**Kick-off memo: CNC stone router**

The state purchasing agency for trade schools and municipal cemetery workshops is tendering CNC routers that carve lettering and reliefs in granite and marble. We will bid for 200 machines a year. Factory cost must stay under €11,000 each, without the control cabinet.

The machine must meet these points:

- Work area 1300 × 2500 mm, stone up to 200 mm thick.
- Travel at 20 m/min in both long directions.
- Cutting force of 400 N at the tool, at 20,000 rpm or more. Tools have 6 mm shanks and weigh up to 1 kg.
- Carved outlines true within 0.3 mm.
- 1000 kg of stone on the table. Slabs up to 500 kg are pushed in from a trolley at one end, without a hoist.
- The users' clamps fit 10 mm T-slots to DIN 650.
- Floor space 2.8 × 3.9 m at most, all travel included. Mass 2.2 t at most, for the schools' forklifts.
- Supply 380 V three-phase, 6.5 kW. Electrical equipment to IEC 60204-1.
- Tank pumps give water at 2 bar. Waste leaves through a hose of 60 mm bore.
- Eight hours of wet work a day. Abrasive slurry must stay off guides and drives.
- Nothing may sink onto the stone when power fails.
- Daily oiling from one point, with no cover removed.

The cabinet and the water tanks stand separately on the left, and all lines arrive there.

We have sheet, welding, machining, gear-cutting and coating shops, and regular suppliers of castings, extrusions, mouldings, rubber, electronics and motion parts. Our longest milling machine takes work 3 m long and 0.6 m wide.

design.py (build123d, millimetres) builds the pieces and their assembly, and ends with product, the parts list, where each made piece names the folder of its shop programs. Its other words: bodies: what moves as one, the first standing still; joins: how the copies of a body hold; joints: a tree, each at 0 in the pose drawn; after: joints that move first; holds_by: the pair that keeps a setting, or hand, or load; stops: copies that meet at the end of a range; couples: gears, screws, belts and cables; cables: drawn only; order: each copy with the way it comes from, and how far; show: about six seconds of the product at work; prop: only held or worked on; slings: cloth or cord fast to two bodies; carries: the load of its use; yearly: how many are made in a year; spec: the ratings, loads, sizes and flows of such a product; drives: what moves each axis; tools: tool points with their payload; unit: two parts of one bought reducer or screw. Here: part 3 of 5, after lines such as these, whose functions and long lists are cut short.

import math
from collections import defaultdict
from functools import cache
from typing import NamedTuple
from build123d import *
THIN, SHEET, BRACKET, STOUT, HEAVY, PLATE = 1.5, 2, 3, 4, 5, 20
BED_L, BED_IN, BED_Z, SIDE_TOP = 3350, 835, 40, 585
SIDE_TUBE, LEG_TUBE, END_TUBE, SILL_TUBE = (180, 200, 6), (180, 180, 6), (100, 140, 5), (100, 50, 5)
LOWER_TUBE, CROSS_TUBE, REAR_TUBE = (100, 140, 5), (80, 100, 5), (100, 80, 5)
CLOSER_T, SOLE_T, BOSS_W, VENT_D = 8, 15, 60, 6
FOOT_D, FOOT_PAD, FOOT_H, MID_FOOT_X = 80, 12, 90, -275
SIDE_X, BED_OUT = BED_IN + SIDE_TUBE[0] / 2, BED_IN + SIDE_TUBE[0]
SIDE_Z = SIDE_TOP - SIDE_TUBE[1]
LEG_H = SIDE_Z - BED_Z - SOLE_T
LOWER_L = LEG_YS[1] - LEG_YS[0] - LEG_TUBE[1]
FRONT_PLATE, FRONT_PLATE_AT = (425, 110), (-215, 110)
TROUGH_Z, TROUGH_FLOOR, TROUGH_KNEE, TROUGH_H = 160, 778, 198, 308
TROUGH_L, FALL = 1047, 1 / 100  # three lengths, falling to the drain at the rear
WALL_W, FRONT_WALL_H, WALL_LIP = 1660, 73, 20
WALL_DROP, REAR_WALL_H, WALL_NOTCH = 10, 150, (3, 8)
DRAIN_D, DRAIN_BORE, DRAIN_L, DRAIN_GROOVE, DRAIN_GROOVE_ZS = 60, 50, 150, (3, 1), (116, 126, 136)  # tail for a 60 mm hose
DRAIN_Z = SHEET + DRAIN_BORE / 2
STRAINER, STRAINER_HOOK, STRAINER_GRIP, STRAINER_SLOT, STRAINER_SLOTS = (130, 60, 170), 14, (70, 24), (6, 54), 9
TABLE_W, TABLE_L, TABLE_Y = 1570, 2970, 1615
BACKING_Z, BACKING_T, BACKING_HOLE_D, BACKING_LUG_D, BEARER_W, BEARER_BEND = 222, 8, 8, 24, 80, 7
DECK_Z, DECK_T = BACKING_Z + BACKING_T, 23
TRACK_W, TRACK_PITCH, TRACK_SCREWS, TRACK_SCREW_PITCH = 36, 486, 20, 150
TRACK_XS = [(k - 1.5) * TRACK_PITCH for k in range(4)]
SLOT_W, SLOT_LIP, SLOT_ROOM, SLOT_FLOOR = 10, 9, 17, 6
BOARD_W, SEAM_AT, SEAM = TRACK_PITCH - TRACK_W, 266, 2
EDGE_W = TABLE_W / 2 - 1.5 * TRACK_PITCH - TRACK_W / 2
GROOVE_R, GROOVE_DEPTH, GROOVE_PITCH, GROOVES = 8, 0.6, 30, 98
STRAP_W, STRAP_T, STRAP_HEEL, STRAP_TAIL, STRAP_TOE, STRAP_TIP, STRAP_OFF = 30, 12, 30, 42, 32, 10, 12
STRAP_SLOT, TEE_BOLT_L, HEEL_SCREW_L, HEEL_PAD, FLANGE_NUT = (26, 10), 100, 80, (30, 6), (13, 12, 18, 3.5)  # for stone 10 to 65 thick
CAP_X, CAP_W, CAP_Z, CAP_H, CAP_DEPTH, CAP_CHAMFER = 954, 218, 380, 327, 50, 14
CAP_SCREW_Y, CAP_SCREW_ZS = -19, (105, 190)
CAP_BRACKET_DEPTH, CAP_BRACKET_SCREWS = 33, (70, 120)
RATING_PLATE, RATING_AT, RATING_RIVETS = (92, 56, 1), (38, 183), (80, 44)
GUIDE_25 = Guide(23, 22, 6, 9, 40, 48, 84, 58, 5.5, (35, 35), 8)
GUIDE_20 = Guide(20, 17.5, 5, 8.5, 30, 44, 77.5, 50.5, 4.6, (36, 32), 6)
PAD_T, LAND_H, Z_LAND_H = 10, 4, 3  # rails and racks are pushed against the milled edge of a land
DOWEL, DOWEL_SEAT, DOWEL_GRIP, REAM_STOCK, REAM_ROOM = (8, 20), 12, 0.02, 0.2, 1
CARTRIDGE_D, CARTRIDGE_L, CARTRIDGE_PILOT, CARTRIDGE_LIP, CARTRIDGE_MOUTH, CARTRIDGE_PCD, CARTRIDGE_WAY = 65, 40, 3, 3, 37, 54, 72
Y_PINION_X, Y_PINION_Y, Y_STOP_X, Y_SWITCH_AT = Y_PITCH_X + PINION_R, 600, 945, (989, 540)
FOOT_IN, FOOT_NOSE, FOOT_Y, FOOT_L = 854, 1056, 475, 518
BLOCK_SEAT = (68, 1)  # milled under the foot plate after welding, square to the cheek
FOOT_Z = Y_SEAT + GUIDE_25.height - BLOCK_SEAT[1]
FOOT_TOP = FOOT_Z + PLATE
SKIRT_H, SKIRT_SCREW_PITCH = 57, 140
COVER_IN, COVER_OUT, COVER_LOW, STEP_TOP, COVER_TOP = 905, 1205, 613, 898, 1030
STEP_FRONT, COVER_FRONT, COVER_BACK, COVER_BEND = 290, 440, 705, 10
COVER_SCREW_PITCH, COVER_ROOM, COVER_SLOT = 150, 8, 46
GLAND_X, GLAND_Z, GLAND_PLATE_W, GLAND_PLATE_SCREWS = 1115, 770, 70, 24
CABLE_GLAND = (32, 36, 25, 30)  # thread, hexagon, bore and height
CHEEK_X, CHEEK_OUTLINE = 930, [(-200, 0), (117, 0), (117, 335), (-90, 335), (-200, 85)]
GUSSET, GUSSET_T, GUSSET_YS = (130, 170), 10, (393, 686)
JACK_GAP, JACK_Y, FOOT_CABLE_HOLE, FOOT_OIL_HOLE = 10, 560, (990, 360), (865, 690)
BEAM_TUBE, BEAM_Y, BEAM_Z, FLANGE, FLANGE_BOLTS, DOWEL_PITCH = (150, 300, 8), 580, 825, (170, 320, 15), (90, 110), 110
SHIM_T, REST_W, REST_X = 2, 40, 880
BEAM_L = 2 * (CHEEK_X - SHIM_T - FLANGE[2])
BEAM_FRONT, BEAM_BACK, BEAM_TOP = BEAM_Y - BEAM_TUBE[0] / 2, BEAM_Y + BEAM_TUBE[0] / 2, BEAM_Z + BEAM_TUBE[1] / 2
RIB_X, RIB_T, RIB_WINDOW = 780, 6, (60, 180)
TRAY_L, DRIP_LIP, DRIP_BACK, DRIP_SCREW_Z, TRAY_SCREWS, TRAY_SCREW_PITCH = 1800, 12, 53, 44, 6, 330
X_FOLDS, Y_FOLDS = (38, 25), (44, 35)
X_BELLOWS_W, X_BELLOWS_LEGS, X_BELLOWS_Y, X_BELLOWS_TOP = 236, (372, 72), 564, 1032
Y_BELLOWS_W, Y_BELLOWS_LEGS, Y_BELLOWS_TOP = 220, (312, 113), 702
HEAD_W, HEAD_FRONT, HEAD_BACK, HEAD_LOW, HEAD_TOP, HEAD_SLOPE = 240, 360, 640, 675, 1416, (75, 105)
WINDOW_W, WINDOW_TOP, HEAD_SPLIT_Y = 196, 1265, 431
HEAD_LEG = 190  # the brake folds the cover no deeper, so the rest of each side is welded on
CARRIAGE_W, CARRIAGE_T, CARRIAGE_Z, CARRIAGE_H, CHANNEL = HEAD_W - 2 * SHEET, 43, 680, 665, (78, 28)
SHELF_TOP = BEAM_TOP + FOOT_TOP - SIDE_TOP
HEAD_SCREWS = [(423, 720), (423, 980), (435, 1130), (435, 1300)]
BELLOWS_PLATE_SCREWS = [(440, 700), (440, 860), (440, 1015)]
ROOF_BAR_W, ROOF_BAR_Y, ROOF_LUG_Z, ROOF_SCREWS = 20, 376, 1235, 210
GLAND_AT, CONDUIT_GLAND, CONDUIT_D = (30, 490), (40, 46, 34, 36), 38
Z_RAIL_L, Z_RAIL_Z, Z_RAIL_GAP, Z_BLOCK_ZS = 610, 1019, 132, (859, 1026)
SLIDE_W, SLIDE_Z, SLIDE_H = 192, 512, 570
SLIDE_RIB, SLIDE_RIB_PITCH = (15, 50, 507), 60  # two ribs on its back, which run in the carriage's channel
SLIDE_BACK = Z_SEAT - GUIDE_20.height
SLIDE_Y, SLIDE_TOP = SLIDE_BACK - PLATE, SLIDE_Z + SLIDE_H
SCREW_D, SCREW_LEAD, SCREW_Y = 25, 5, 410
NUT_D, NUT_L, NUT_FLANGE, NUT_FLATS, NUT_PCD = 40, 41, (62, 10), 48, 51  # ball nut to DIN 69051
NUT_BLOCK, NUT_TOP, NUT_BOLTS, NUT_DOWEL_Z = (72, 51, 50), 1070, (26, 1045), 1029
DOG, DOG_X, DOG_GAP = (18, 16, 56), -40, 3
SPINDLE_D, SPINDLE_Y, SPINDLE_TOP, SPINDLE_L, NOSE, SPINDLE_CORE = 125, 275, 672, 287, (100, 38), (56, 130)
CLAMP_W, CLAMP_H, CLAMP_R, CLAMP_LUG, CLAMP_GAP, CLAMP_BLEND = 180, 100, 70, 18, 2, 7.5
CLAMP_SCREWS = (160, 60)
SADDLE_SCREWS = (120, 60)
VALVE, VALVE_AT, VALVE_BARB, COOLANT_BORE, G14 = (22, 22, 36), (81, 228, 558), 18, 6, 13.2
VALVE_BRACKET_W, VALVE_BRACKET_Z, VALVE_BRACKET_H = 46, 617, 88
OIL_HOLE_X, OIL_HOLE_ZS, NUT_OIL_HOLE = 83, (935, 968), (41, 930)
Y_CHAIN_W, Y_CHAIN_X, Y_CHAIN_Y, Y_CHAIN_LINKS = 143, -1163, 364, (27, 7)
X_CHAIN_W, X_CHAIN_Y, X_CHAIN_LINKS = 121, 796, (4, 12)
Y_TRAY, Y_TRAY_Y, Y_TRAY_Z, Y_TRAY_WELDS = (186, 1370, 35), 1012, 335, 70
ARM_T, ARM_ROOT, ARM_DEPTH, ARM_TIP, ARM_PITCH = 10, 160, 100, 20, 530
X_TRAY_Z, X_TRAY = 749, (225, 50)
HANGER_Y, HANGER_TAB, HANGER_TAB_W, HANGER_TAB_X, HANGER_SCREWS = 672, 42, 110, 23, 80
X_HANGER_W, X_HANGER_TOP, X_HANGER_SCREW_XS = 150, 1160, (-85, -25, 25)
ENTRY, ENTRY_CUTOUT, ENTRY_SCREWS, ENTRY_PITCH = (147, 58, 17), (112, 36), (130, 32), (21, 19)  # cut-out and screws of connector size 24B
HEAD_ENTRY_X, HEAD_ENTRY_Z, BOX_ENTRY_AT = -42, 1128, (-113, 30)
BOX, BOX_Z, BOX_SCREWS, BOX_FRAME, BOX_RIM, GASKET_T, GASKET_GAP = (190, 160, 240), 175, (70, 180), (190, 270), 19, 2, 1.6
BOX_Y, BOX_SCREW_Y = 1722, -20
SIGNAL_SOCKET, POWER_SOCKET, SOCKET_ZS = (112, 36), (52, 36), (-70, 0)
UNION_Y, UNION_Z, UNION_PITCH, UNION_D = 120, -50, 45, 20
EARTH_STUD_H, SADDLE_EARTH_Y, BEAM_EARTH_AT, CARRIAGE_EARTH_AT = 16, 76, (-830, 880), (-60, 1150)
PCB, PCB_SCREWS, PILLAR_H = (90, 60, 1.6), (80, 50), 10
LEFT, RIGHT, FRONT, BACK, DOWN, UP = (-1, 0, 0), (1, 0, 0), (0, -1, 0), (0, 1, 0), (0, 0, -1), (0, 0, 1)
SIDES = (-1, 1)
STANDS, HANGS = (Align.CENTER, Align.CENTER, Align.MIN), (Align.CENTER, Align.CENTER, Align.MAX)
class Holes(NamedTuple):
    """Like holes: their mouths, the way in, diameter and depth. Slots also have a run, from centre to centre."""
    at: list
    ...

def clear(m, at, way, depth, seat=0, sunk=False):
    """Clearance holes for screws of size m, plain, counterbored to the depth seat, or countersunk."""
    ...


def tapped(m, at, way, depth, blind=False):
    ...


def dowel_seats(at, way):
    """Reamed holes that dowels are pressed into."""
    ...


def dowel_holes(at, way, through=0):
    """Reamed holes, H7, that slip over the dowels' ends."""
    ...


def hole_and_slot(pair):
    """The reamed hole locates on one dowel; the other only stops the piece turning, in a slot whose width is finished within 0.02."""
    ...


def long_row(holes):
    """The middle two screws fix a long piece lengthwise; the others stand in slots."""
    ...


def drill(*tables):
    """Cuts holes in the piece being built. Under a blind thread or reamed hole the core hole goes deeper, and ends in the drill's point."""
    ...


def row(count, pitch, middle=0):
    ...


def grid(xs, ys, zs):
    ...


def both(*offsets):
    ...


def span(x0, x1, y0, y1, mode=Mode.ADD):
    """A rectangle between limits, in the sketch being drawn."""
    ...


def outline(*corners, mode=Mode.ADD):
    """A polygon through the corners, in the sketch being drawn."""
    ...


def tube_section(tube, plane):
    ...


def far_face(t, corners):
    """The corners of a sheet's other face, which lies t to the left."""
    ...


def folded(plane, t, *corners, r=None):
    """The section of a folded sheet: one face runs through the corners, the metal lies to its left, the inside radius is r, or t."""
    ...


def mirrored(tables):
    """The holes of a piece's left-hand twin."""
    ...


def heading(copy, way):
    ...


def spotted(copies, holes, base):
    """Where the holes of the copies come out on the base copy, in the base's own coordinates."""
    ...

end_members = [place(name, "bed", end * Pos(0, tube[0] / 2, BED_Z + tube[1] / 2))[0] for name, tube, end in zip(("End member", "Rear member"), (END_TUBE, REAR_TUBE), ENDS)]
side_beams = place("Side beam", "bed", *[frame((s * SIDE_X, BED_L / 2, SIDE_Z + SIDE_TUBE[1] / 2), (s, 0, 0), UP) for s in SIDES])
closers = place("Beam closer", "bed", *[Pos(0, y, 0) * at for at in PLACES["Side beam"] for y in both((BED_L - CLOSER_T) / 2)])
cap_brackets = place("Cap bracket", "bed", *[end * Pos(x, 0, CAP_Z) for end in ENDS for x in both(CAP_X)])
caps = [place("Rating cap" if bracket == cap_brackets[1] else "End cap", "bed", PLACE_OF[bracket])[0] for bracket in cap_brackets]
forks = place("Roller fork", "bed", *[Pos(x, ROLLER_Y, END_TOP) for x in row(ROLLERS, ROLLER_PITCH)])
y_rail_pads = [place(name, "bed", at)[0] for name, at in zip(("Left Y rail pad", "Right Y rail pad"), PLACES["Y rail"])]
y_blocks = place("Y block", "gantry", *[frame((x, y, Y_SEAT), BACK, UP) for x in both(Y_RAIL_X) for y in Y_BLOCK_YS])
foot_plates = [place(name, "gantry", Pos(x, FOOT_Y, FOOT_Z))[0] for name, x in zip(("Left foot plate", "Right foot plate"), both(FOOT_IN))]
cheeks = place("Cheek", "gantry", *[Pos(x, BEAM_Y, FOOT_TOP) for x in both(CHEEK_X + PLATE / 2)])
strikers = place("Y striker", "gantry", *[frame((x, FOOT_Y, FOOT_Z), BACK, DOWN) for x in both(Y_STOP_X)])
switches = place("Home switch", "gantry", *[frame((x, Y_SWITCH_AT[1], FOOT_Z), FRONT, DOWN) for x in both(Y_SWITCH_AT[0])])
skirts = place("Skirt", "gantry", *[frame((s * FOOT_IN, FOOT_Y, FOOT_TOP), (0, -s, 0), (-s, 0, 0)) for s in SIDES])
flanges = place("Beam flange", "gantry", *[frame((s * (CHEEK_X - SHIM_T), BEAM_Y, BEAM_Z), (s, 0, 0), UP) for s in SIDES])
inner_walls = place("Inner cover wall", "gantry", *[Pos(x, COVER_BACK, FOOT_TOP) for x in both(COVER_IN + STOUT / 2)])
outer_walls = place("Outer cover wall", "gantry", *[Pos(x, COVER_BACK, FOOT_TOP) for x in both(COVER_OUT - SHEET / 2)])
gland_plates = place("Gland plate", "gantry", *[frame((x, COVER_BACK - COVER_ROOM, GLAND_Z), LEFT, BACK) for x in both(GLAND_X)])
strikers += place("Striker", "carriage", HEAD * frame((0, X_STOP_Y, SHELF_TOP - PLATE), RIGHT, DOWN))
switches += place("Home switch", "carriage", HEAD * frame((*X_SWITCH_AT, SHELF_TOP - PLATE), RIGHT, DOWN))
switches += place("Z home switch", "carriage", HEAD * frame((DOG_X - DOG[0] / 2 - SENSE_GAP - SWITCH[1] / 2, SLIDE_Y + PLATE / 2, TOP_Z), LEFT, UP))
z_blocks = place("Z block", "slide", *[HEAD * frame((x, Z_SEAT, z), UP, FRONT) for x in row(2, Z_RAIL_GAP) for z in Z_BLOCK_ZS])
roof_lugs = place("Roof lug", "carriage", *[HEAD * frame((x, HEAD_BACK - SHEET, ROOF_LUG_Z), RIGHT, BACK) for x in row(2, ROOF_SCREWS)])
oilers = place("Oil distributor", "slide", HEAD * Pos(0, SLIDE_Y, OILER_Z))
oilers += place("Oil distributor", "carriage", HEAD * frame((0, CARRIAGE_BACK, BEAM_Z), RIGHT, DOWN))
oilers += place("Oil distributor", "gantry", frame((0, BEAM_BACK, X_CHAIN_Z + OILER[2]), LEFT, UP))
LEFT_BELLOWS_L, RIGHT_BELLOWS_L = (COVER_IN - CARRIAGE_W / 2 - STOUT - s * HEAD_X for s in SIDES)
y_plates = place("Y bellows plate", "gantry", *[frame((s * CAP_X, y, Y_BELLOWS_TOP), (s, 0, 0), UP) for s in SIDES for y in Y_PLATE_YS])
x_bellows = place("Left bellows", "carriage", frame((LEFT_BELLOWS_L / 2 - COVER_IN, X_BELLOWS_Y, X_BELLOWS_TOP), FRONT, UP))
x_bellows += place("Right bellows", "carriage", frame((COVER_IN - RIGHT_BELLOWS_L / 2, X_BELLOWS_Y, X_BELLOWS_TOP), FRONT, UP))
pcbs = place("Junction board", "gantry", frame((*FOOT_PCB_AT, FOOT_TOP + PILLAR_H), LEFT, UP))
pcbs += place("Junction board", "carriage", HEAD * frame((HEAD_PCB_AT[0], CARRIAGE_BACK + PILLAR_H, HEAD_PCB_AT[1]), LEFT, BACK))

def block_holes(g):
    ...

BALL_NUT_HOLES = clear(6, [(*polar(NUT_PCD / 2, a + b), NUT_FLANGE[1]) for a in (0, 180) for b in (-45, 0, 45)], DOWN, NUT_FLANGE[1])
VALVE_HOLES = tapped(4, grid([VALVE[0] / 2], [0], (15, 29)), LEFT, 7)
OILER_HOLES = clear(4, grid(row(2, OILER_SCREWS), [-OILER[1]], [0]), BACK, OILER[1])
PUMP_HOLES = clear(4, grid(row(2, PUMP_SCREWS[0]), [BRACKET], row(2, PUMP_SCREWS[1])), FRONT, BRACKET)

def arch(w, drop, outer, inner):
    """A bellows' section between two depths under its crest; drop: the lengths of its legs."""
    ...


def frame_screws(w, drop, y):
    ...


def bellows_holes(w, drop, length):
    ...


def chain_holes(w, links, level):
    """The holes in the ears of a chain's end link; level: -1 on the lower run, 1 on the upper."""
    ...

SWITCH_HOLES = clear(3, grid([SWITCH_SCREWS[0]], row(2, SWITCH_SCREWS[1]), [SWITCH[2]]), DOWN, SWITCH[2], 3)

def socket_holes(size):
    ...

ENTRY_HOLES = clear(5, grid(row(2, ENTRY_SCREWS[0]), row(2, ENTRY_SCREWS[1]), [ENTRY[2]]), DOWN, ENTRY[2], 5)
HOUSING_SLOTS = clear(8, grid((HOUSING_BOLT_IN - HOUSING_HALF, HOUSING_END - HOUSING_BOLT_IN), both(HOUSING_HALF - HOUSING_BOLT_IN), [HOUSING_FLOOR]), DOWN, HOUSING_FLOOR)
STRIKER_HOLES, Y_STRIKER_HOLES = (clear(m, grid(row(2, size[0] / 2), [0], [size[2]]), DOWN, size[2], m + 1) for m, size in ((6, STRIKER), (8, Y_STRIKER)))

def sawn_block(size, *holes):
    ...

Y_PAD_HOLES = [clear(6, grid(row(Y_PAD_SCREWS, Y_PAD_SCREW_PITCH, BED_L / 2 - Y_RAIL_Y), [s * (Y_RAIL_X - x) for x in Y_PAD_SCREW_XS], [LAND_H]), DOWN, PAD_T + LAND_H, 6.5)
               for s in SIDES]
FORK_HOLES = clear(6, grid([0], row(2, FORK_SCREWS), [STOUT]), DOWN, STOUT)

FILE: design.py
TRACK_HOLES = clear(5, grid([0], row(TRACK_SCREWS, TRACK_SCREW_PITCH), [SLOT_FLOOR]), DOWN, SLOT_FLOOR)._replace(seat=(SLOT_W, 3))


def track_section():
    with BuildSketch(Plane.XZ) as section:
        span(*row(2, TRACK_W), 0, DECK_T)
        span(*row(2, SLOT_W), SLOT_FLOOR, DECK_T, Mode.SUBTRACT)
        span(*row(2, SLOT_ROOM), SLOT_FLOOR, DECK_T - SLOT_LIP, Mode.SUBTRACT)
    return section.sketch


@cache
def make_slot_track():
    with BuildPart() as track:
        extrude(track_section(), TABLE_L / 2, both=True)
        drill(*long_row(TRACK_HOLES))
    return track.part


def ribbed_board(w):
    """The grooves between its ribs lead water from under the slab."""
    with BuildPart() as board:
        with BuildSketch(Plane.YZ):
            span(*row(2, TABLE_L), 0, DECK_T)
            with Locations(*[(y, DECK_T - GROOVE_DEPTH + GROOVE_R) for y in row(GROOVES, GROOVE_PITCH)]):
                Circle(GROOVE_R, mode=Mode.SUBTRACT)
        extrude(amount=w / 2, both=True)
    return board.part


@cache
def make_deck_board():
    return ribbed_board(BOARD_W)


def make_middle_deck_board():
    return ribbed_board(SEAM_AT)


def make_narrow_deck_board():
    return ribbed_board(BOARD_W - SEAM_AT - SEAM)


@cache
def make_edge_strip():
    with BuildPart() as strip:
        Box(EDGE_W, TABLE_L, DECK_T, align=STANDS)
    return strip.part


def backing_plate(k):
    """Held only by the tracks' screws, it lifts out with its boards. The two plates meet under a track, whose screws pass through their lugs in turn"""
    s, joint, ys = SIDES[k], TRACK_XS[2], row(TRACK_SCREWS, TRACK_SCREW_PITCH)
    with BuildPart() as plate:
        with BuildSketch():
            span(s * TABLE_W / 2, joint + s * SEAM / 2, *row(2, TABLE_L))
            with Locations(*grid([joint], ys[k::2], [0])):
                Circle(BACKING_LUG_D / 2)
            with Locations(*grid([joint], ys[1 - k::2], [0])):
                Circle(BACKING_LUG_D / 2 + SEAM, mode=Mode.SUBTRACT)
            with Locations(*grid(TRACK_XS, ys, [0])):
                Circle(BACKING_HOLE_D / 2, mode=Mode.SUBTRACT)
        extrude(amount=BACKING_T)
    return plate.part


def make_backing_plate():
    return backing_plate(0)


def make_narrow_backing_plate():
    return backing_plate(1)


BEARER_HOLES = tapped(5, [(0, y, 0) for _, y, _ in TRACK_HOLES.at], DOWN, HEAVY)


@cache
def make_bearer():
    """A channel under each track. Its legs follow the trough's fall, and the slurry runs along between them"""
    half = BEARER_W / 2
    front, rear = [(y, TROUGH_Z + SHEET - FALL * (TABLE_Y + y - BED_L / 2) - BACKING_Z) for y in row(2, TABLE_L)]
    with BuildPart() as bearer:
        extrude(folded(Plane.XZ, HEAVY, (half, -BEARER_W), (half, 0), (-half, 0), (-half, -BEARER_W), r=BEARER_BEND), TABLE_L / 2, both=True)
        with BuildSketch(Plane.YZ):
            outline(front, rear, (rear[0], 0), (front[0], 0))
        extrude(amount=half, both=True, mode=Mode.INTERSECT)
        drill(BEARER_HOLES)
    return bearer.part


STRAP_THREAD = tapped(8, [(0, -STRAP_HEEL, STRAP_T)], DOWN, STRAP_T)


@cache
def make_work_strap():
    edge = [(STRAP_W / 2, -STRAP_TAIL), (STRAP_W / 2, STRAP_OFF), (STRAP_TIP / 2, STRAP_TOE)]
    with BuildPart() as strap:
        with BuildSketch() as blank:
            outline(*edge, *[(-x, y) for x, y in edge[::-1]])
            fillet(blank.vertices(), 5)
            SlotOverall(*STRAP_SLOT, rotation=90, mode=Mode.SUBTRACT)
        extrude(amount=STRAP_T)
        drill(STRAP_THREAD)
    return strap.part


@cache
def make_trough():
    half = [(TROUGH_FLOOR, 0), (BED_IN, TROUGH_KNEE), (BED_IN, TROUGH_H)]
    with BuildPart() as trough:
        extrude(folded(Plane.XZ, SHEET, *[(-x, z) for x, z in half[::-1]], *half), TROUGH_L / 2, both=True)
    return trough.part


def make_front_trough_wall():
    """Its lip stiffens it, and lies just below the deck, so that a slab passes over it."""
    with BuildPart() as wall:
        extrude(folded(Plane.YZ, SHEET, (0, -WALL_DROP), (0, FRONT_WALL_H), (-WALL_LIP, FRONT_WALL_H)), WALL_W / 2, both=True)
    return wall.part

def make_rear_trough_wall():
    """The drain is flush with the trough's floor; the strainer hooks into the two notches"""
    with BuildPart() as wall:
        with BuildSketch(Plane.XZ):
            span(*row(2, WALL_W), -WALL_DROP, REAR_WALL_H)
            with Locations((0, DRAIN_Z)):
                Circle(DRAIN_BORE / 2, mode=Mode.SUBTRACT)
            with Locations(*[(x, REAR_WALL_H) for x in row(2, STRAINER[0] - SHEET)]):
                Rectangle(WALL_NOTCH[0], 2 * WALL_NOTCH[1], mode=Mode.SUBTRACT)
        extrude(amount=-SHEET)
    return wall.part


def make_drain_socket():
    """Reaches out behind the bed, under the rear sill; its grooves hold a clipped hose"""
    with BuildPart() as socket:
        with BuildSketch(Plane.XZ):
            span(DRAIN_BORE / 2, DRAIN_D / 2, 0, DRAIN_L)
            for z in DRAIN_GROOVE_ZS:
                span(DRAIN_D / 2 - DRAIN_GROOVE[1], DRAIN_D, z, z + DRAIN_GROOVE[0], Mode.SUBTRACT)
        revolve(axis=Axis.Z)
        chamfer(socket.faces().sort_by(Axis.Z)[-1].outer_wire().edges(), 1)
    return socket.part


def make_strainer():
    """A comb that stands round the drain, and lifts out by its grip"""
    (w, depth, h), (slot, rise) = STRAINER, STRAINER_SLOT
    saddle = REAR_WALL_H - WALL_NOTCH[1] - SHEET + 1
    with BuildPart() as strainer:
        extrude(folded(Plane.XY, SHEET, (-w / 2, STRAINER_HOOK), (-w / 2, -depth), (w / 2, -depth), (w / 2, STRAINER_HOOK)), h)
        with BuildSketch(Plane.YZ):  # hooks, and room for the wall's weld
            outline((-6, 0), (-1, 5), (-1, saddle), (SHEET + 1, saddle), (SHEET + 2, saddle - WALL_NOTCH[1]),
                    (STRAINER_HOOK, saddle - WALL_NOTCH[1]), (STRAINER_HOOK, 0))
        extrude(amount=w, both=True, mode=Mode.SUBTRACT)
        with BuildSketch(Plane.XZ.offset(depth)):
            with Locations(*[(x, z) for x in row(STRAINER_SLOTS, 2 * slot) for z in (rise / 2 - slot, 1.5 * rise)]):
                SlotOverall(rise, slot, rotation=90)
            with Locations((0, h - STRAINER_GRIP[1])):
                SlotOverall(*STRAINER_GRIP)
        extrude(amount=-SHEET, mode=Mode.SUBTRACT)
    return strainer.part


# ---------------------------------------------------------------- end caps and plates of the bed
RATING_HOLES = Holes(grid(row(2, RATING_RIVETS[0]), row(2, RATING_RIVETS[1]), [RATING_PLATE[2]]), DOWN, 3.2, RATING_PLATE[2])


def make_rating_plate():
    with BuildPart() as plate:
        with BuildSketch():
            RectangleRounded(*RATING_PLATE[:2], 3)
        extrude(amount=RATING_PLATE[2])
        drill(RATING_HOLES)
    return plate.part


def make_front_plate():
    with BuildPart() as plate:
        with BuildSketch():
            RectangleRounded(*FRONT_PLATE, 3)
        extrude(amount=RATING_PLATE[2])
    return plate.part


CAP_HOLES = [clear(4, grid([s * CAP_W / 2], [CAP_SCREW_Y], CAP_SCREW_ZS), (-s, 0, 0), THIN) for s in SIDES]


@cache
def make_end_cap():
    half = [(CAP_W / 2 - CAP_CHAMFER, -CAP_DEPTH), (CAP_W / 2, CAP_CHAMFER - CAP_DEPTH), (CAP_W / 2, -1)]
    with BuildPart() as cap:
        extrude(folded(Plane.XY, THIN, *[(-x, y) for x, y in half[::-1]], *half), CAP_H)
        drill(*CAP_HOLES)
    return cap.part


def make_rating_cap():
    """The end cap that carries the rating plate."""
    with BuildPart() as cap:
        add(make_end_cap())
        drill(Holes(spotted(["Rating plate-1"], RATING_HOLES, "Rating cap-1"), BACK, RATING_HOLES.d, THIN))
    return cap.part


CAP_BRACKET_HOLES = clear(6, grid(row(2, CAP_BRACKET_SCREWS[0]), [-STOUT], row(2, CAP_BRACKET_SCREWS[1], SIDE_Z + SIDE_TUBE[1] / 2 - CAP_Z)), BACK, STOUT)
CAP_BRACKET_THREADS = [tapped(4, spotted(caps[:1], holes, cap_brackets[0]), holes.way, STOUT) for holes in CAP_HOLES]
CAP_BRACKET_THREADS += [tapped(4, [(s * x, y, z + Y_BELLOWS_TOP - CAP_Z) for x, y, z in frame_screws(Y_BELLOWS_W, Y_BELLOWS_LEGS, 0)[1:] for s in SIDES],
                               FRONT, STOUT)]


@cache
def make_cap_bracket():
    half = CAP_W / 2 - THIN
    with BuildPart() as bracket:
        section = folded(Plane.XY.offset(STOUT), STOUT, (half, -CAP_BRACKET_DEPTH), (half, 0), (-half, 0), (-half, -CAP_BRACKET_DEPTH))
        extrude(section, CAP_H - 2 * STOUT)
        drill(CAP_BRACKET_HOLES, *CAP_BRACKET_THREADS)
    return bracket.part


# ---------------------------------------------------------------- chain trays and connector box
def chain_screws(run, w, links, level, base, t):
    """Holes in a sheet t thick for the screws that go into a chain's end link."""
    return clear(5, spotted([run], chain_holes(w, links, level)._replace(depth=-t), base), (0, 0, -level), t)


Y_TRAY_HOLES = Holes(grid(row(2, Y_TRAY_WELDS), row(3, ARM_PITCH), [SHEET]), DOWN, 8, SHEET)  # for plug welds
Y_TRAY_CHAIN_HOLES = chain_screws("Y chain lower run-1", Y_CHAIN_W, Y_CHAIN_LINKS[0], -1, "Y chain tray-1", SHEET)


def make_y_chain_tray():
    w, length, h = Y_TRAY
    with BuildPart() as tray:
        extrude(folded(Plane.XZ, SHEET, (-w / 2, h), (-w / 2, 0), (w / 2, 0), (w / 2, h)), length / 2, both=True)
        drill(Y_TRAY_HOLES, Y_TRAY_CHAIN_HOLES)
    return tray.part


X_TRAY_HOLES = clear(5, grid(row(TRAY_SCREWS, TRAY_SCREW_PITCH), [SHEET], [X_TRAY[1] - 10]), FRONT, SHEET)
X_TRAY_CHAIN_HOLES = chain_screws("X chain lower run-1", X_CHAIN_W, X_CHAIN_LINKS[0], -1, "X chain tray-1", SHEET)


def make_x_chain_tray():
    w, h = X_TRAY
    with BuildPart() as tray:
        extrude(folded(Plane.YZ, SHEET, (0, h), (0, 0), (w, 0), (w, h - 20)), TRAY_L / 2, both=True)
        drill(*long_row(X_TRAY_HOLES), X_TRAY_CHAIN_HOLES)
    return tray.part


Y_HANGER_HOLES = clear(6, grid(row(2, HANGER_SCREWS, HANGER_TAB_X), [12 - HANGER_TAB], [-BRACKET]), UP, BRACKET)
Y_HANGER_CHAIN_HOLES = chain_screws("Y chain upper run-1", Y_CHAIN_W, Y_CHAIN_LINKS[1], 1, "Y chain hanger-1", BRACKET)


def make_y_chain_hanger():
    _, reach, low = max(Y_HANGER_CHAIN_HOLES.at, key=lambda p: p[1])
    with BuildPart() as hanger:
        extrude(folded(Plane.YZ, BRACKET, (reach + 12, low), (0, low), (0, 0), (-HANGER_TAB, 0)), Y_TRAY[0] / 2, both=True)
        with BuildSketch():  # narrower where it passes inside the cover
            for s, edge in zip(SIDES, row(2, HANGER_TAB_W, HANGER_TAB_X)):
                outline((edge, -HANGER_TAB), (edge, 10), (s * Y_TRAY[0] / 2, 22), (s * Y_TRAY[0] / 2, -HANGER_TAB))
        extrude(amount=low - BRACKET, mode=Mode.SUBTRACT)
        drill(Y_HANGER_HOLES, Y_HANGER_CHAIN_HOLES)
    return hanger.part


X_HANGER_HOLES = clear(6, grid(X_HANGER_SCREW_XS, [HEAVY], [-PLATE / 2]), FRONT, HEAVY)
X_HANGER_CHAIN_HOLES = chain_screws("X chain upper run-1", X_CHAIN_W, X_CHAIN_LINKS[1], 1, "X chain hanger-1", HEAVY)
X_HANGER_THREADS = tapped(5, spotted(["Head entry-1"], ENTRY_HOLES, "X chain hanger-1"), FRONT, HEAVY)
X_HANGER_EDGES = row(2, X_HANGER_W, HEAD_ENTRY_X)


def make_x_chain_hanger():
    """Draws the chain, and carries the cable entry, so that the head's roof comes off without it."""
    _, reach, low = max(X_HANGER_CHAIN_HOLES.at, key=lambda p: p[1])
    with BuildPart() as hanger:
        extrude(folded(Plane.YZ, HEAVY, (0, 0), (0, low - HEAVY), (reach + 12, low - HEAVY)), X_HANGER_EDGES[1], both=True)
        with BuildSketch(Plane.XZ):
            span(*X_HANGER_EDGES, -PLATE, X_HANGER_TOP - SHELF_TOP)
            with Locations((HEAD_ENTRY_X, HEAD_ENTRY_Z - SHELF_TOP)):
                RectangleRounded(*ENTRY_CUTOUT, 3, mode=Mode.SUBTRACT)
        extrude(amount=-HEAVY)
        drill(X_HANGER_HOLES, X_HANGER_CHAIN_HOLES, X_HANGER_THREADS)
    return hanger.part


BOX_HOLES = clear(5, grid([-SHEET], row(2, BOX_SCREWS[0], BOX_SCREW_Y), row(2, BOX_SCREWS[1])), RIGHT, SHEET)
EARTH_HOLE = clear(6, [(-SHEET, 0, 0)], RIGHT, SHEET)
BOX_ENTRY_HOLES = clear(5, spotted(["Box entry-1"], ENTRY_HOLES, "Box body-1"), DOWN, SHEET)
PANEL_HOLES = clear(4, grid(row(2, BOX_FRAME[0] - 12), row(3, BOX_FRAME[1] / 2 - 7), [0]), DOWN, STOUT)
BOX_THREADS = tapped(4, PANEL_HOLES.at, UP, HEAVY)
PANEL_THREADS = tapped(4, spotted(["Signal socket-1"], socket_holes(SIGNAL_SOCKET), "Socket panel-1")
                       + spotted(["Power socket-1"], socket_holes(POWER_SOCKET), "Socket panel-1"), DOWN, STOUT)


def make_box_body():
    half = [(0, BOX[2] / 2), (-BOX[0], BOX[2] / 2)]
    with BuildPart() as body:
        extrude(folded(Plane.XZ, SHEET, *[(x, -z) for x, z in half[::-1]], *half), BOX[1] / 2, both=True)
        with BuildSketch(Plane.XY.offset(BOX[2] / 2)):
            with Locations(BOX_ENTRY_AT):
                RectangleRounded(*ENTRY_CUTOUT, 3)
        extrude(amount=-SHEET, mode=Mode.SUBTRACT)
        drill(BOX_HOLES, EARTH_HOLE, BOX_ENTRY_HOLES)
    return body.part


@cache
def make_box_side():
    with BuildPart() as side:
        with BuildSketch(Plane.XZ) as blank:
            Rectangle(BOX[0], BOX[2])
            fillet(blank.vertices().group_by(Axis.X)[-1], 2 * SHEET)
        extrude(amount=SHEET / 2, both=True)
    return side.part


def box_rim(t, holes):
    """The screws lie outside the sealed room."""
    with BuildPart() as rim:
        with BuildSketch():
            RectangleRounded(*BOX_FRAME, 5)
            RectangleRounded(BOX_FRAME[0] - 2 * BOX_RIM, BOX_FRAME[1] - 2 * BOX_RIM, 5, mode=Mode.SUBTRACT)
        extrude(amount=t)
        drill(holes)
    return rim.part


def make_box_frame():
    return box_rim(HEAVY, BOX_THREADS)


def make_box_gasket():
    return box_rim(GASKET_T, clear(4, PANEL_HOLES.at, UP, GASKET_T))


def make_socket_panel():
    """The water unions stand on a wing, outside the box."""
    with BuildPart() as panel:
        with BuildSketch() as blank:
            span(-UNION_Y - UNION_PITCH / 2, BOX_FRAME[0] / 2, *row(2, BOX_FRAME[1]))
            fillet(blank.vertices(), 5)
            for size, z in zip((SIGNAL_SOCKET, POWER_SOCKET), SOCKET_ZS):
                with Locations((0, z)):
                    RectangleRounded(*size, 2, mode=Mode.SUBTRACT)
            with Locations(*[(-UNION_Y, z) for z in row(3, UNION_PITCH, UNION_Z)]):
                Circle(UNION_D / 2 + 0.25, mode=Mode.SUBTRACT)
        extrude(amount=-STOUT)
        drill(PANEL_HOLES, PANEL_THREADS)
    return panel.part


# ---------------------------------------------------------------- welded bed
def sawn_tube(tube, plane, length, *holes):
    with BuildPart() as member:
        extrude(tube_section(tube, plane), length / 2, both=True)
        drill(*holes)
    return member.part


def vent(tube):
    """Lets the air out of a tube that is welded shut"""
    return Holes([(0, 0, -tube[1] / 2)], UP, VENT_D, tube[2])


@cache
def make_leg():
    with BuildPart() as leg:
        extrude(tube_section(LEG_TUBE, Plane.XY), LEG_H)
    return leg.part


BOX_LEG_HOLES = [tapped(5, spotted(["Box body-1"], BOX_HOLES, "Box leg-1"), RIGHT, LEG_TUBE[2]),
                 tapped(6, spotted(["Box body-1"], EARTH_HOLE, "Box leg-1"), RIGHT, LEG_TUBE[2])]


def make_box_leg():
    with BuildPart() as leg:
        add(make_leg())
        drill(*BOX_LEG_HOLES)
    return leg.part


SOLE_HOLE = tapped(20, [(0, 0, 0)], UP, SOLE_T)


def foot_seat(w):
    with BuildPart() as sole:
        with BuildSketch():
            RectangleRounded(w, w, 2 * LEG_TUBE[2])
        extrude(amount=SOLE_T)
        drill(SOLE_HOLE)
    return sole.part


@cache
def make_leg_sole():
    return foot_seat(LEG_TUBE[0])


@cache
def make_foot_boss():
    return foot_seat(BOSS_W)


SIDE_BEAM_HOLES = tapped(6, spotted(y_rail_pads[1:], Y_PAD_HOLES[1], side_beams[1]), DOWN, SIDE_TUBE[2])


@cache
def make_side_beam():
    return sawn_tube(SIDE_TUBE, Plane.XZ, BED_L - 2 * CLOSER_T, SIDE_BEAM_HOLES)


@cache
def make_lower_rail():
    return sawn_tube(LOWER_TUBE, Plane.XZ, LOWER_L, vent(LOWER_TUBE))


@cache
def make_cross_member():
    return sawn_tube(CROSS_TUBE, Plane.YZ, 2 * BED_IN, vent(CROSS_TUBE))


END_MEMBER_HOLE, REAR_MEMBER_HOLE = (clear(20, [(MID_FOOT_X, 0, -tube[1] / 2)], UP, tube[2]) for tube in (END_TUBE, REAR_TUBE))
FORK_THREADS = tapped(6, spotted(forks, FORK_HOLES, end_members[0]), DOWN, END_TUBE[2])


def make_end_member():
    return sawn_tube(END_TUBE, Plane.YZ, 2 * BED_IN, END_MEMBER_HOLE, FORK_THREADS)


def make_rear_member():
    return sawn_tube(REAR_TUBE, Plane.YZ, 2 * BED_IN, REAR_MEMBER_HOLE)


def make_rear_sill():
    return sawn_tube(SILL_TUBE, Plane.YZ, 2 * BED_IN, vent(SILL_TUBE))


@cache
def make_tray_arm():
    """Hangs under the side beam, and carries the chain's tray below the bellows"""
    root, tip, seat = 2 * SIDE_TUBE[2], Y_CHAIN_X - Y_TRAY[0] / 2 + BED_OUT, Y_TRAY_Z - SIDE_Z
    with BuildPart() as arm:
        with BuildSketch(Plane.XZ) as blank:
            outline((ARM_ROOT, 0), (root, 0), (root, seat), (tip, seat), (tip, seat - ARM_TIP), (root, -ARM_DEPTH), (ARM_ROOT, -ARM_TIP))
            fillet(blank.vertices().sort_by_distance((root, seat, 0))[0], ARM_T)
        extrude(amount=ARM_T / 2, both=True)
    return arm.part


CLOSER_HOLES = tapped(6, spotted(cap_brackets[1:2], CAP_BRACKET_HOLES, closers[2]), BACK, CLOSER_T)


@cache
def make_beam_closer():
    with BuildPart() as closer:
        with BuildSketch(Plane.XZ):
            RectangleRounded(*SIDE_TUBE[:2], 2 * SIDE_TUBE[2])
        extrude(amount=CLOSER_T / 2, both=True)
        drill(CLOSER_HOLES)
    return closer.part


# ---------------------------------------------------------------- gantry covers; their origin is on the foot plate, at their back
COVER_W, COVER_DROP = COVER_OUT - COVER_IN, COVER_LOW - FOOT_TOP
COVER_NOTCH = FOOT_NOSE + 1 - COVER_IN


def cover_profile(low):
    """The stepped outline, from the foot of the back over the top to the foot of the front."""
    top, step, front, nose = COVER_TOP - FOOT_TOP, STEP_TOP - FOOT_TOP, COVER_FRONT - COVER_BACK, STEP_FRONT - COVER_BACK
    return [(0, low), (0, top), (front, top), (front, step), (nose, step), (nose, low)]


@cache
def make_right_cover():
    with BuildPart() as cover:
        extrude(folded(Plane.YZ.offset(STOUT), SHEET, *cover_profile(COVER_DROP), r=COVER_BEND), COVER_W - STOUT - SHEET)
        with BuildSketch():  # it straddles the foot plate
            span(0, COVER_NOTCH, STEP_FRONT - COVER_BACK, 0)
        extrude(amount=COVER_DROP, mode=Mode.SUBTRACT)
        with BuildSketch(Plane.XZ):  # it lifts off past the cable gland
            with Locations((GLAND_X - COVER_IN, 0)):
                SlotCenterToCenter(2 * (GLAND_Z - FOOT_TOP), COVER_SLOT, rotation=90)
        extrude(amount=SHEET, mode=Mode.SUBTRACT)
    return cover.part


def make_left_cover():
    with BuildPart() as cover:
        mirror(make_right_cover(), about=Plane.YZ)
    return cover.part


GLAND_PLATE_HOLES = clear(5, grid(row(2, GLAND_PLATE_SCREWS), [FOOT_Z + PLATE / 2 - GLAND_Z], [STOUT]), DOWN, STOUT)


@cache
def make_gland_plate():
    """Stays on the foot plate with the cables, and closes the cover's slot."""
    with BuildPart() as plate:
        with BuildSketch() as blank:
            span(*row(2, GLAND_PLATE_W), FOOT_Z - GLAND_Z, GLAND_PLATE_W / 2)
            fillet(blank.vertices(), 5)
            Circle(CABLE_GLAND[0] / 2 + 0.25, mode=Mode.SUBTRACT)
        extrude(amount=STOUT)
        drill(GLAND_PLATE_HOLES)
    return plate.part


def cover_wall(low):
    """The face of a wall that is welded on the cover's end, flush with its bends."""
    corners = cover_profile(low)
    with BuildSketch(Plane.YZ) as wall:
        outline(*corners)
        for corner, skin in zip(corners[1:5], (SHEET, SHEET, 0, SHEET)):
            fillet(wall.vertices().sort_by_distance((*corner, 0))[0], COVER_BEND + skin)
    return wall.sketch


X_FRAME_HOLES = bellows_holes(X_BELLOWS_W, X_BELLOWS_LEGS, RIGHT_BELLOWS_L)
INNER_WALL_THREADS = tapped(4, spotted(x_bellows[1:], X_FRAME_HOLES[1], inner_walls[1]), RIGHT, STOUT)


@cache
def make_inner_cover_wall():
    with BuildPart() as wall:
        extrude(cover_wall(0), STOUT / 2, both=True)
        with BuildSketch(Plane.YZ):  # it comes down over the beam
            with Locations((BEAM_Y - COVER_BACK, 0)):
                RectangleRounded(BEAM_TUBE[0] + 10, 2 * (BEAM_TOP + 5 - FOOT_TOP), 10)
        extrude(amount=STOUT, both=True, mode=Mode.SUBTRACT)
        drill(INNER_WALL_THREADS)
    return wall.part


OUTER_WALL_HOLES = [clear(5, grid([s * SHEET / 2], row(3, COVER_SCREW_PITCH, (STEP_FRONT - COVER_BACK) / 2), [-PLATE / 2]), (-s, 0, 0), SHEET) for s in SIDES]


@cache
def make_outer_cover_wall():
    with BuildPart() as wall:
        extrude(cover_wall(COVER_DROP), SHEET / 2, both=True)
        drill(OUTER_WALL_HOLES[1])
    return wall.part


SKIRT_HOLES = clear(5, grid(row(3, SKIRT_SCREW_PITCH), [-PLATE / 2], [SHEET]), DOWN, SHEET)


@cache
def make_skirt():
    with BuildPart() as skirt:
        with BuildSketch() as blank:
            span(*row(2, FOOT_L - 2), -SKIRT_H, 0)
            fillet(blank.vertices(), SHEET)
        extrude(amount=SHEET)
        drill(SKIRT_HOLES)
    return skirt.part


Y_PLATE_HOLES = [clear(5, grid(row(2, Y_BELLOWS_W / 2), [s * STOUT / 2], [FOOT_Z + PLATE / 2 - Y_BELLOWS_TOP]), (0, -s, 0), STOUT) for s in SIDES]
Y_PLATE_THREADS = tapped(4, frame_screws(Y_BELLOWS_W, Y_BELLOWS_LEGS, -STOUT / 2), BACK, STOUT)


@cache
def make_y_bellows_plate():
    with BuildPart() as plate:
        with BuildSketch(Plane.XZ) as blank:
            outline(*arch(Y_BELLOWS_W, Y_BELLOWS_LEGS, 0, Y_FOLDS[1]))
            span(*row(2, Y_BELLOWS_W), FOOT_Z - Y_BELLOWS_TOP, 0)
            fillet(blank.vertices(), SHEET)
        extrude(amount=STOUT / 2, both=True)
        drill(Y_PLATE_HOLES[0], Y_PLATE_THREADS)
    return plate.part


DRIP_TRAY_HOLES = clear(5, grid(row(TRAY_SCREWS, TRAY_SCREW_PITCH), [-THIN], [DRIP_SCREW_Z]), BACK, THIN)


def make_drip_tray():
    front = COVER_FRONT - BEAM_FRONT
    with BuildPart() as tray:
        extrude(folded(Plane.YZ, THIN, (front, DRIP_LIP), (front, 0), (0, 0), (0, DRIP_BACK)), TRAY_L / 2, both=True)
        drill(*long_row(DRIP_TRAY_HOLES))
    return tray.part


# ---------------------------------------------------------------- uprights and beam
def block_screws(blocks, g, base, way, t, seat):
    """Counterbored holes in a plate t thick for the screws that go into guide blocks."""
    return clear(g.screw, spotted(blocks, block_holes(g)._replace(depth=-t), base), way, t, seat)


PCB_HOLES = Holes(grid(row(2, PCB_SCREWS[0]), row(2, PCB_SCREWS[1]), [PCB[2]]), DOWN, 3.2, PCB[2])
PILLAR_FEET = PCB_HOLES._replace(depth=PCB[2] + PILLAR_H)
RIGHT_FOOT_HOLES = [
    block_screws(y_blocks[2:], GUIDE_25, foot_plates[1], DOWN, PLATE - BLOCK_SEAT[1], 6.5),
    tapped(8, spotted(["Reducer housing-2"], HOUSING_SLOTS, foot_plates[1]), DOWN, PLATE),
    Holes([(x - FOOT_IN, y - FOOT_Y, PLATE) for x, y in (FOOT_CABLE_HOLE, FOOT_OIL_HOLE)], DOWN, 14, PLATE),
    tapped(8, spotted(strikers[1:2], Y_STRIKER_HOLES, foot_plates[1]), UP, PLATE),
    tapped(3, spotted(switches[1:2], SWITCH_HOLES, foot_plates[1]), UP, 11, blind=True),
    tapped(5, spotted(skirts[1:], SKIRT_HOLES, foot_plates[1]), RIGHT, 10, blind=True),
    tapped(5, spotted(outer_walls[1:], OUTER_WALL_HOLES[1], foot_plates[1]), LEFT, 10, blind=True),
    tapped(5, spotted(gland_plates[1:], GLAND_PLATE_HOLES, foot_plates[1]), FRONT, 10, blind=True),
    *[tapped(5, spotted([plate], holes, foot_plates[1]), holes.way, 10, blind=True) for plate, holes in zip(y_plates[2:], Y_PLATE_HOLES)]]
LEFT_FOOT_EXTRAS = [tapped(6, spotted(["Y chain hanger-1"], Y_HANGER_HOLES, foot_plates[0]), UP, PLATE),
                    tapped(3, spotted(pcbs[:1], PILLAR_FEET, foot_plates[0]), DOWN, 8, blind=True)]
LEFT_FOOT_HOLES = mirrored(RIGHT_FOOT_HOLES) + LEFT_FOOT_EXTRAS


@cache
def make_right_foot_plate():
    with BuildPart() as plate:
        with BuildSketch() as blank:
            span(0, FOOT_NOSE - FOOT_IN, *row(2, FOOT_L))
            span(0, COVER_OUT - SHEET - FOOT_IN, STEP_FRONT + COVER_ROOM - FOOT_Y, COVER_BACK - COVER_ROOM - FOOT_Y)
            fillet(blank.vertices(), 4)
            with Locations((Y_PINION_X - FOOT_IN, Y_PINION_Y - FOOT_Y)):
                Circle(CARTRIDGE_WAY / 2, mode=Mode.SUBTRACT)
        extrude(amount=PLATE)
        with BuildSketch():
            span(0, BLOCK_SEAT[0], *row(2, FOOT_L))
        extrude(amount=BLOCK_SEAT[1], mode=Mode.SUBTRACT)
        drill(*RIGHT_FOOT_HOLES)
    return plate.part


def make_left_foot_plate():
    with BuildPart() as plate:
        mirror(make_right_foot_plate(), about=Plane.YZ)
        drill(*LEFT_FOOT_EXTRAS)
    return plate.part


CHEEK_HOLES = [clear(12, grid([s * PLATE / 2], row(2, FLANGE_BOLTS[0]), row(3, FLANGE_BOLTS[1], BEAM_Z - FOOT_TOP)), (-s, 0, 0), PLATE) for s in SIDES]
CHEEK_DOWELS = Holes(grid([PLATE / 2], [0], row(2, DOWEL_PITCH, BEAM_Z - FOOT_TOP)), LEFT, 10 - DOWEL_GRIP, PLATE, "ream")


@cache
def make_cheek():
    with BuildPart() as cheek:
        with BuildSketch(Plane.YZ):
            outline(*CHEEK_OUTLINE)
        extrude(amount=PLATE / 2, both=True)
        drill(CHEEK_HOLES[1], CHEEK_DOWELS)
    return cheek.part


@cache
def make_gusset():
    w, h = GUSSET
    with BuildPart() as gusset:
        with BuildSketch(Plane.XZ):  # its corner is cut back for the cheek's weld
            outline((15, 0), (w, 0), (w, 15), (15, h), (0, h), (0, 15))
        extrude(amount=GUSSET_T / 2, both=True)
    return gusset.part


FLANGE_HOLES = [tapped(12, spotted(cheeks[1:], CHEEK_HOLES[1]._replace(depth=PLATE + SHIM_T), flanges[1]), LEFT, FLANGE[2]),
                CHEEK_DOWELS._replace(at=spotted(cheeks[1:], CHEEK_DOWELS._replace(depth=PLATE + SHIM_T), flanges[1]), depth=FLANGE[2])]


def flange_plate(t, holes):
    with BuildPart() as plate:
        with BuildSketch(Plane.YZ):
            RectangleRounded(*FLANGE[:2], 10)
        extrude(amount=t)
        drill(*holes)
    return plate.part


@cache
def make_beam_flange():
    return flange_plate(-FLANGE[2], FLANGE_HOLES)


@cache
def make_beam_shim():
    """Cut from the sheet, 0.5 to 4 thick, that fills the gap measured between flange and cheek."""
    return flange_plate(SHIM_T, [clear(12, holes.at, RIGHT, SHIM_T) for holes in FLANGE_HOLES])


@cache
def make_beam_rest():
    """Carries the beam at its height while it is shimmed and bolted."""
    return sawn_block((REST_W, REST_W, BEAM_Z - BEAM_TUBE[1] / 2 - FOOT_TOP))


@cache
def make_beam_rib():
    w, h, wall = BEAM_TUBE
    with BuildPart() as rib:
        with BuildSketch(Plane.YZ) as blank:
            Rectangle(w - 2 * wall - 0.4, h - 2 * wall - 0.4)
            chamfer(blank.vertices(), 1.5 * wall)
            SlotOverall(RIB_WINDOW[1], RIB_WINDOW[0], rotation=90, mode=Mode.SUBTRACT)
        extrude(amount=RIB_T / 2, both=True)
    return rib.part


BEAM_HOLES = [tapped(5, spotted(["Drip tray-1"], DRIP_TRAY_HOLES, "Beam-1"), BACK, BEAM_TUBE[2]),
              tapped(5, spotted(["X chain tray-1"], X_TRAY_HOLES, "Beam-1"), FRONT, BEAM_TUBE[2]),
              tapped(4, spotted(oilers[2:], OILER_HOLES, "Beam-1"), FRONT, BEAM_TUBE[2]),
              tapped(6, [(BEAM_EARTH_AT[0], BEAM_TUBE[0] / 2, BEAM_EARTH_AT[1] - BEAM_Z)], FRONT, BEAM_TUBE[2])]


def make_beam():
    return sawn_tube(BEAM_TUBE, Plane.YZ, BEAM_L, *BEAM_HOLES)


@cache
def make_junction_board():
    with BuildPart() as board:
        Box(*PCB, align=STANDS)
        drill(PCB_HOLES)
    return board.part


# ---------------------------------------------------------------- spindle clamp and Z slide
CLAMP_CAP_HOLES = clear(8, grid(row(2, CLAMP_SCREWS[0]), [-CLAMP_GAP / 2 - CLAMP_LUG], row(2, CLAMP_SCREWS[1], CLAMP_H / 2)), BACK, CLAMP_LUG)


def make_clamp_cap():
    """It stands CLAMP_GAP off the saddle, so that its screws squeeze the spindle."""
    with BuildPart() as cap:
        with BuildSketch() as plan:
            Circle(CLAMP_R)
            span(*row(2, CLAMP_W), -CLAMP_GAP / 2 - CLAMP_LUG, 0)
            span(*row(2, CLAMP_W), -CLAMP_GAP / 2, CLAMP_W, Mode.SUBTRACT)
            lug = plan.vertices().group_by(Axis.Y)[0].sort_by(Axis.X)
            fillet(lug[1:3], CLAMP_BLEND)
            Circle(SPINDLE_D / 2, mode=Mode.SUBTRACT)
        extrude(amount=CLAMP_H)
        drill(CLAMP_CAP_HOLES)
    return cap.part


SLIDE_SADDLE_HOLES = clear(8, grid(row(2, SADDLE_SCREWS[0]), [PLATE], row(2, SADDLE_SCREWS[1], CLAMP_H / 2)), FRONT, PLATE, 9)
SLIDE_SADDLE_DOWELS = dowel_holes(grid(row(2, SADDLE_SCREWS[0]), [0], [CLAMP_H / 2]), BACK)
SADDLE_DOWELS = dowel_seats(spotted(["Slide plate-1"], SLIDE_SADDLE_DOWELS._replace(depth=0), "Clamp saddle-1"), FRONT)
SADDLE_HOLES = [tapped(8, spotted(["Clamp cap-1"], CLAMP_CAP_HOLES._replace(depth=CLAMP_LUG + CLAMP_GAP), "Clamp saddle-1"), BACK, 23, blind=True),
                tapped(8, spotted(["Slide plate-1"], SLIDE_SADDLE_HOLES, "Clamp saddle-1"), FRONT, 22, blind=True),
                tapped(6, [(0, SADDLE_EARTH_Y, CLAMP_H)], DOWN, 12, blind=True), SADDLE_DOWELS]


def make_clamp_saddle():
    with BuildPart() as saddle:
        with BuildSketch() as plan:
            span(*row(2, CLAMP_W), CLAMP_GAP / 2, SLIDE_Y - SPINDLE_Y)
            fillet(plan.vertices().group_by(Axis.Y)[-1], 3)
            Circle(SPINDLE_D / 2, mode=Mode.SUBTRACT)  # seat of a 125 mm spindle
        extrude(amount=CLAMP_H)
        drill(*SADDLE_HOLES)
    return saddle.part


VALVE_BRACKET_HOLES = clear(5, grid([12 - VALVE_BRACKET_W], [-STOUT], row(2, 50, VALVE_BRACKET_H / 2)), BACK, STOUT)
VALVE_SCREW_HOLES = clear(4, spotted(["Coolant valve-1"], VALVE_HOLES._replace(depth=-STOUT), "Valve bracket-1"), LEFT, STOUT)


def make_valve_bracket():
    nose, low = VALVE_AT[1] - VALVE[1] / 2 - SLIDE_Y, VALVE_AT[2] - VALVE_BRACKET_Z
    with BuildPart() as bracket:
        extrude(folded(Plane.XY.offset(low), STOUT, (0, nose), (0, 0), (-VALVE_BRACKET_W, 0)), VALVE_BRACKET_H - low)
        with BuildSketch(Plane.YZ):
            outline((0, 0), (0, VALVE_BRACKET_H), (-30, VALVE_BRACKET_H), (nose, low + VALVE[2] + 4), (nose, low), (nose + 40, low), (-30, 0))
        extrude(amount=-VALVE_BRACKET_W, mode=Mode.INTERSECT)
        drill(VALVE_BRACKET_HOLES, VALVE_SCREW_HOLES)
    return bracket.part


DOG_HOLE = clear(5, [(0, 0, DOG[2])], DOWN, DOG[2], 16)


def make_home_dog():
    with BuildPart() as dog:
        Box(*DOG, align=STANDS)
        drill(DOG_HOLE)
    return dog.part

SLIDE_BLOCK_HOLES = block_screws(z_blocks, GUIDE_20, "Slide plate-1", BACK, PLATE, 5.2)
SLIDE_NUT_HOLES = clear(8, grid(both(NUT_BOLTS[0]), [0], [NUT_BOLTS[1] - SLIDE_Z]), BACK, PLATE, 9)
SLIDE_NUT_DOWELS = dowel_seats(grid(both(NUT_BOLTS[0]), [PLATE], [NUT_DOWEL_Z - SLIDE_Z]), FRONT)
SLIDE_LAND_X = (GUIDE_20.block_w - Z_RAIL_GAP) / 2
SLIDE_HOLES = [SLIDE_BLOCK_HOLES, SLIDE_NUT_HOLES, SLIDE_SADDLE_HOLES, *hole_and_slot(SLIDE_SADDLE_DOWELS), SLIDE_NUT_DOWELS,
               Holes(grid(both(OIL_HOLE_X), [0], [z - SLIDE_Z for z in OIL_HOLE_ZS]) + [(NUT_OIL_HOLE[0], 0, NUT_OIL_HOLE[1] - SLIDE_Z)], BACK, 5.5, PLATE),
               tapped(4, spotted(oilers[:1], OILER_HOLES, "Slide plate-1"), BACK, 11, blind=True),
               tapped(5, spotted(["Valve bracket-1"], VALVE_BRACKET_HOLES, "Slide plate-1"), BACK, 10, blind=True),
               tapped(5, spotted(["Home dog-1"], DOG_HOLE, "Slide plate-1"), DOWN, 12, blind=True)]


def make_slide_plate():
    with BuildPart() as plate:
        Box(SLIDE_W, PLATE, SLIDE_H, align=(Align.CENTER, Align.MIN, Align.MIN))
        fillet(plate.edges().filter_by(Axis.Y).group_by(Axis.Z)[0], 5)
        with BuildSketch():
            for x in row(2, SLIDE_RIB_PITCH):
                span(*row(2, SLIDE_RIB[0], x), PLATE, PLATE + SLIDE_RIB[1])
            span(SLIDE_LAND_X, -SLIDE_RIB_PITCH / 2, PLATE, PLATE + Z_LAND_H)  # the left guide blocks lie against this land
        extrude(amount=SLIDE_RIB[2])
        drill(*SLIDE_HOLES)
    return plate.part


NUT_BORE = Holes([(0, 0, 0)], DOWN, NUT_D, NUT_L + 1, "bore", sink=NUT_D + 1)
NUT_DOWELS = dowel_holes(spotted(["Slide plate-1"], SLIDE_NUT_DOWELS._replace(depth=0), "Nut housing-1"), BACK)
NUT_HOUSING_HOLES = [NUT_BORE, Holes([(0, 0, -NUT_BORE.depth)], DOWN, SCREW_D + 2, NUT_BLOCK[2] - NUT_BORE.depth, "mill"), *hole_and_slot(NUT_DOWELS),
                     tapped(6, spotted(["Ball nut-1"], BALL_NUT_HOLES, "Nut housing-1"), DOWN, 12, blind=True),
                     tapped(8, spotted(["Slide plate-1"], SLIDE_NUT_HOLES, "Nut housing-1"), BACK, 16, blind=True)]


def make_nut_housing():
    with BuildPart() as housing:
        with Locations((0, SLIDE_BACK - SCREW_Y, 0)):
            Box(*NUT_BLOCK, align=(Align.CENTER, Align.MIN, Align.MAX))
        drill(*NUT_HOUSING_HOLES)
    return housing.part


# ---------------------------------------------------------------- head cover; its origin is the middle of its top front edge
HEAD_DEPTH, HEAD_SKIRT = HEAD_BACK - HEAD_FRONT, SHELF_TOP + 2 - HEAD_TOP
ROOF_PROFILE = [(HEAD_DEPTH, HEAD_SKIRT), (HEAD_DEPTH, -HEAD_SLOPE[1]), (HEAD_DEPTH - HEAD_SLOPE[0], 0), (0, 0)]
HEAD_COVER_HOLES = [clear(5, [(s * HEAD_W / 2, y - HEAD_FRONT, z - HEAD_TOP) for y, z in HEAD_SCREWS], (-s, 0, 0), SHEET) for s in SIDES]
ROOF_PUMP_HOLES = clear(4, spotted(["Oil pump-1"], PUMP_HOLES, "Head roof-1"), FRONT, SHEET)
ROOF_BAR_THREADS = tapped(5, grid(row(2, ROOF_SCREWS), [0], [0]), DOWN, HEAVY)
ROOF_LUG_THREAD = tapped(5, [(0, 0, 0)], DOWN, HEAVY)
ROOF_HOLES = [clear(5, spotted(copies, holes._replace(depth=-SHEET), "Head roof-1"), heading(copies[0], DOWN), SHEET)
              for copies, holes in ((["Roof bar-1"], ROOF_BAR_THREADS), (roof_lugs, ROOF_LUG_THREAD))]


def make_roof_bar():
    """Ties the cover's sides, and takes the roof's screws"""
    with BuildPart() as bar:
        Box(CARRIAGE_W, ROOF_BAR_W, HEAVY, align=HANGS)
        drill(ROOF_BAR_THREADS)
    return bar.part


@cache
def make_roof_lug():
    """Takes a screw of the roof. The cover's back is open between the two lugs, so that it comes off past the cables"""
    with BuildPart() as lug:
        Box(CARRIAGE_W - ROOF_SCREWS, ROOF_BAR_W, HEAVY, align=HANGS)
        drill(ROOF_LUG_THREAD)
    return lug.part


@cache
def make_head_side():
    with BuildPart() as side:
        with BuildSketch(Plane.YZ) as blank:  # it follows the underside of the roof
            outline(*far_face(SHEET, ROOF_PROFILE)[:-1], (HEAD_LEG, -SHEET), (HEAD_LEG, HEAD_SKIRT))
            fillet(blank.vertices().sort_by(Axis.X)[2:].sort_by(Axis.Y)[1:], SHEET)
        extrude(amount=SHEET / 2, both=True)
    return side.part


def make_head_cover():
    half, low = HEAD_W / 2, HEAD_LOW - HEAD_TOP
    with BuildPart() as cover:
        extrude(folded(Plane.XY.offset(-SHEET), SHEET, (-half, HEAD_LEG), (-half, 0), (half, 0), (half, HEAD_LEG)), low + SHEET)
        with BuildSketch(Plane.YZ):  # the sides step round the bellows
            span(HEAD_SPLIT_Y - HEAD_FRONT, HEAD_LEG, low, HEAD_SKIRT)
        extrude(amount=half, both=True, mode=Mode.SUBTRACT)
        with BuildSketch(Plane.XZ):
            with Locations((0, low)):
                RectangleRounded(WINDOW_W, 2 * (WINDOW_TOP - HEAD_LOW), SHEET)
        extrude(amount=-SHEET, mode=Mode.SUBTRACT)
        drill(*HEAD_COVER_HOLES)
    return cover.part


def make_head_roof():
    with BuildPart() as roof:
        extrude(folded(Plane.YZ, SHEET, *ROOF_PROFILE), HEAD_W / 2, both=True)
        fillet(roof.edges().filter_by(Axis.Z).group_by(Axis.Y)[0], 2 * SHEET)
        with BuildSketch(Plane.XZ.offset(-HEAD_DEPTH)):  # it steps round the chain's hanger
            span(-HEAD_W / 2, X_HANGER_EDGES[1] + 1, HEAD_SKIRT, X_HANGER_TOP + 1 - HEAD_TOP)
        extrude(amount=SHEET, mode=Mode.SUBTRACT)
        drill(ROOF_PUMP_HOLES, *ROOF_HOLES, Holes([(GLAND_AT[0], GLAND_AT[1] - HEAD_FRONT, 0)], DOWN, CONDUIT_GLAND[0] + 0.5, SHEET))
    return roof.part


X_PLATE_HOLES = [clear(5, [(X_BELLOWS_Y - y, s * STOUT / 2, z - X_BELLOWS_TOP) for y, z in BELLOWS_PLATE_SCREWS], (0, -s, 0), STOUT) for s in SIDES]
X_PLATE_THREADS = tapped(4, frame_screws(X_BELLOWS_W, X_BELLOWS_LEGS, -STOUT / 2), BACK, STOUT)


@cache
def make_x_bellows_plate():
    """Closes the head's side below the cover, and draws the bellows."""
    drop, front, top = X_BELLOWS_TOP - HEAD_LOW, X_BELLOWS_Y - HEAD_SPLIT_Y - 1, SHELF_TOP + 1 - X_BELLOWS_TOP
    with BuildPart() as plate:
        with BuildSketch(Plane.XZ) as blank:
            outline(*arch(X_BELLOWS_W, (drop, X_BELLOWS_LEGS[1]), 0, X_FOLDS[1]))
            span(X_BELLOWS_W / 2, front, -drop, top)
            span(-X_BELLOWS_W / 2, front, 0, top)
            fillet(blank.vertices(), SHEET)
        extrude(amount=STOUT / 2, both=True)
        drill(X_PLATE_HOLES[0], X_PLATE_THREADS)
    return plate.part
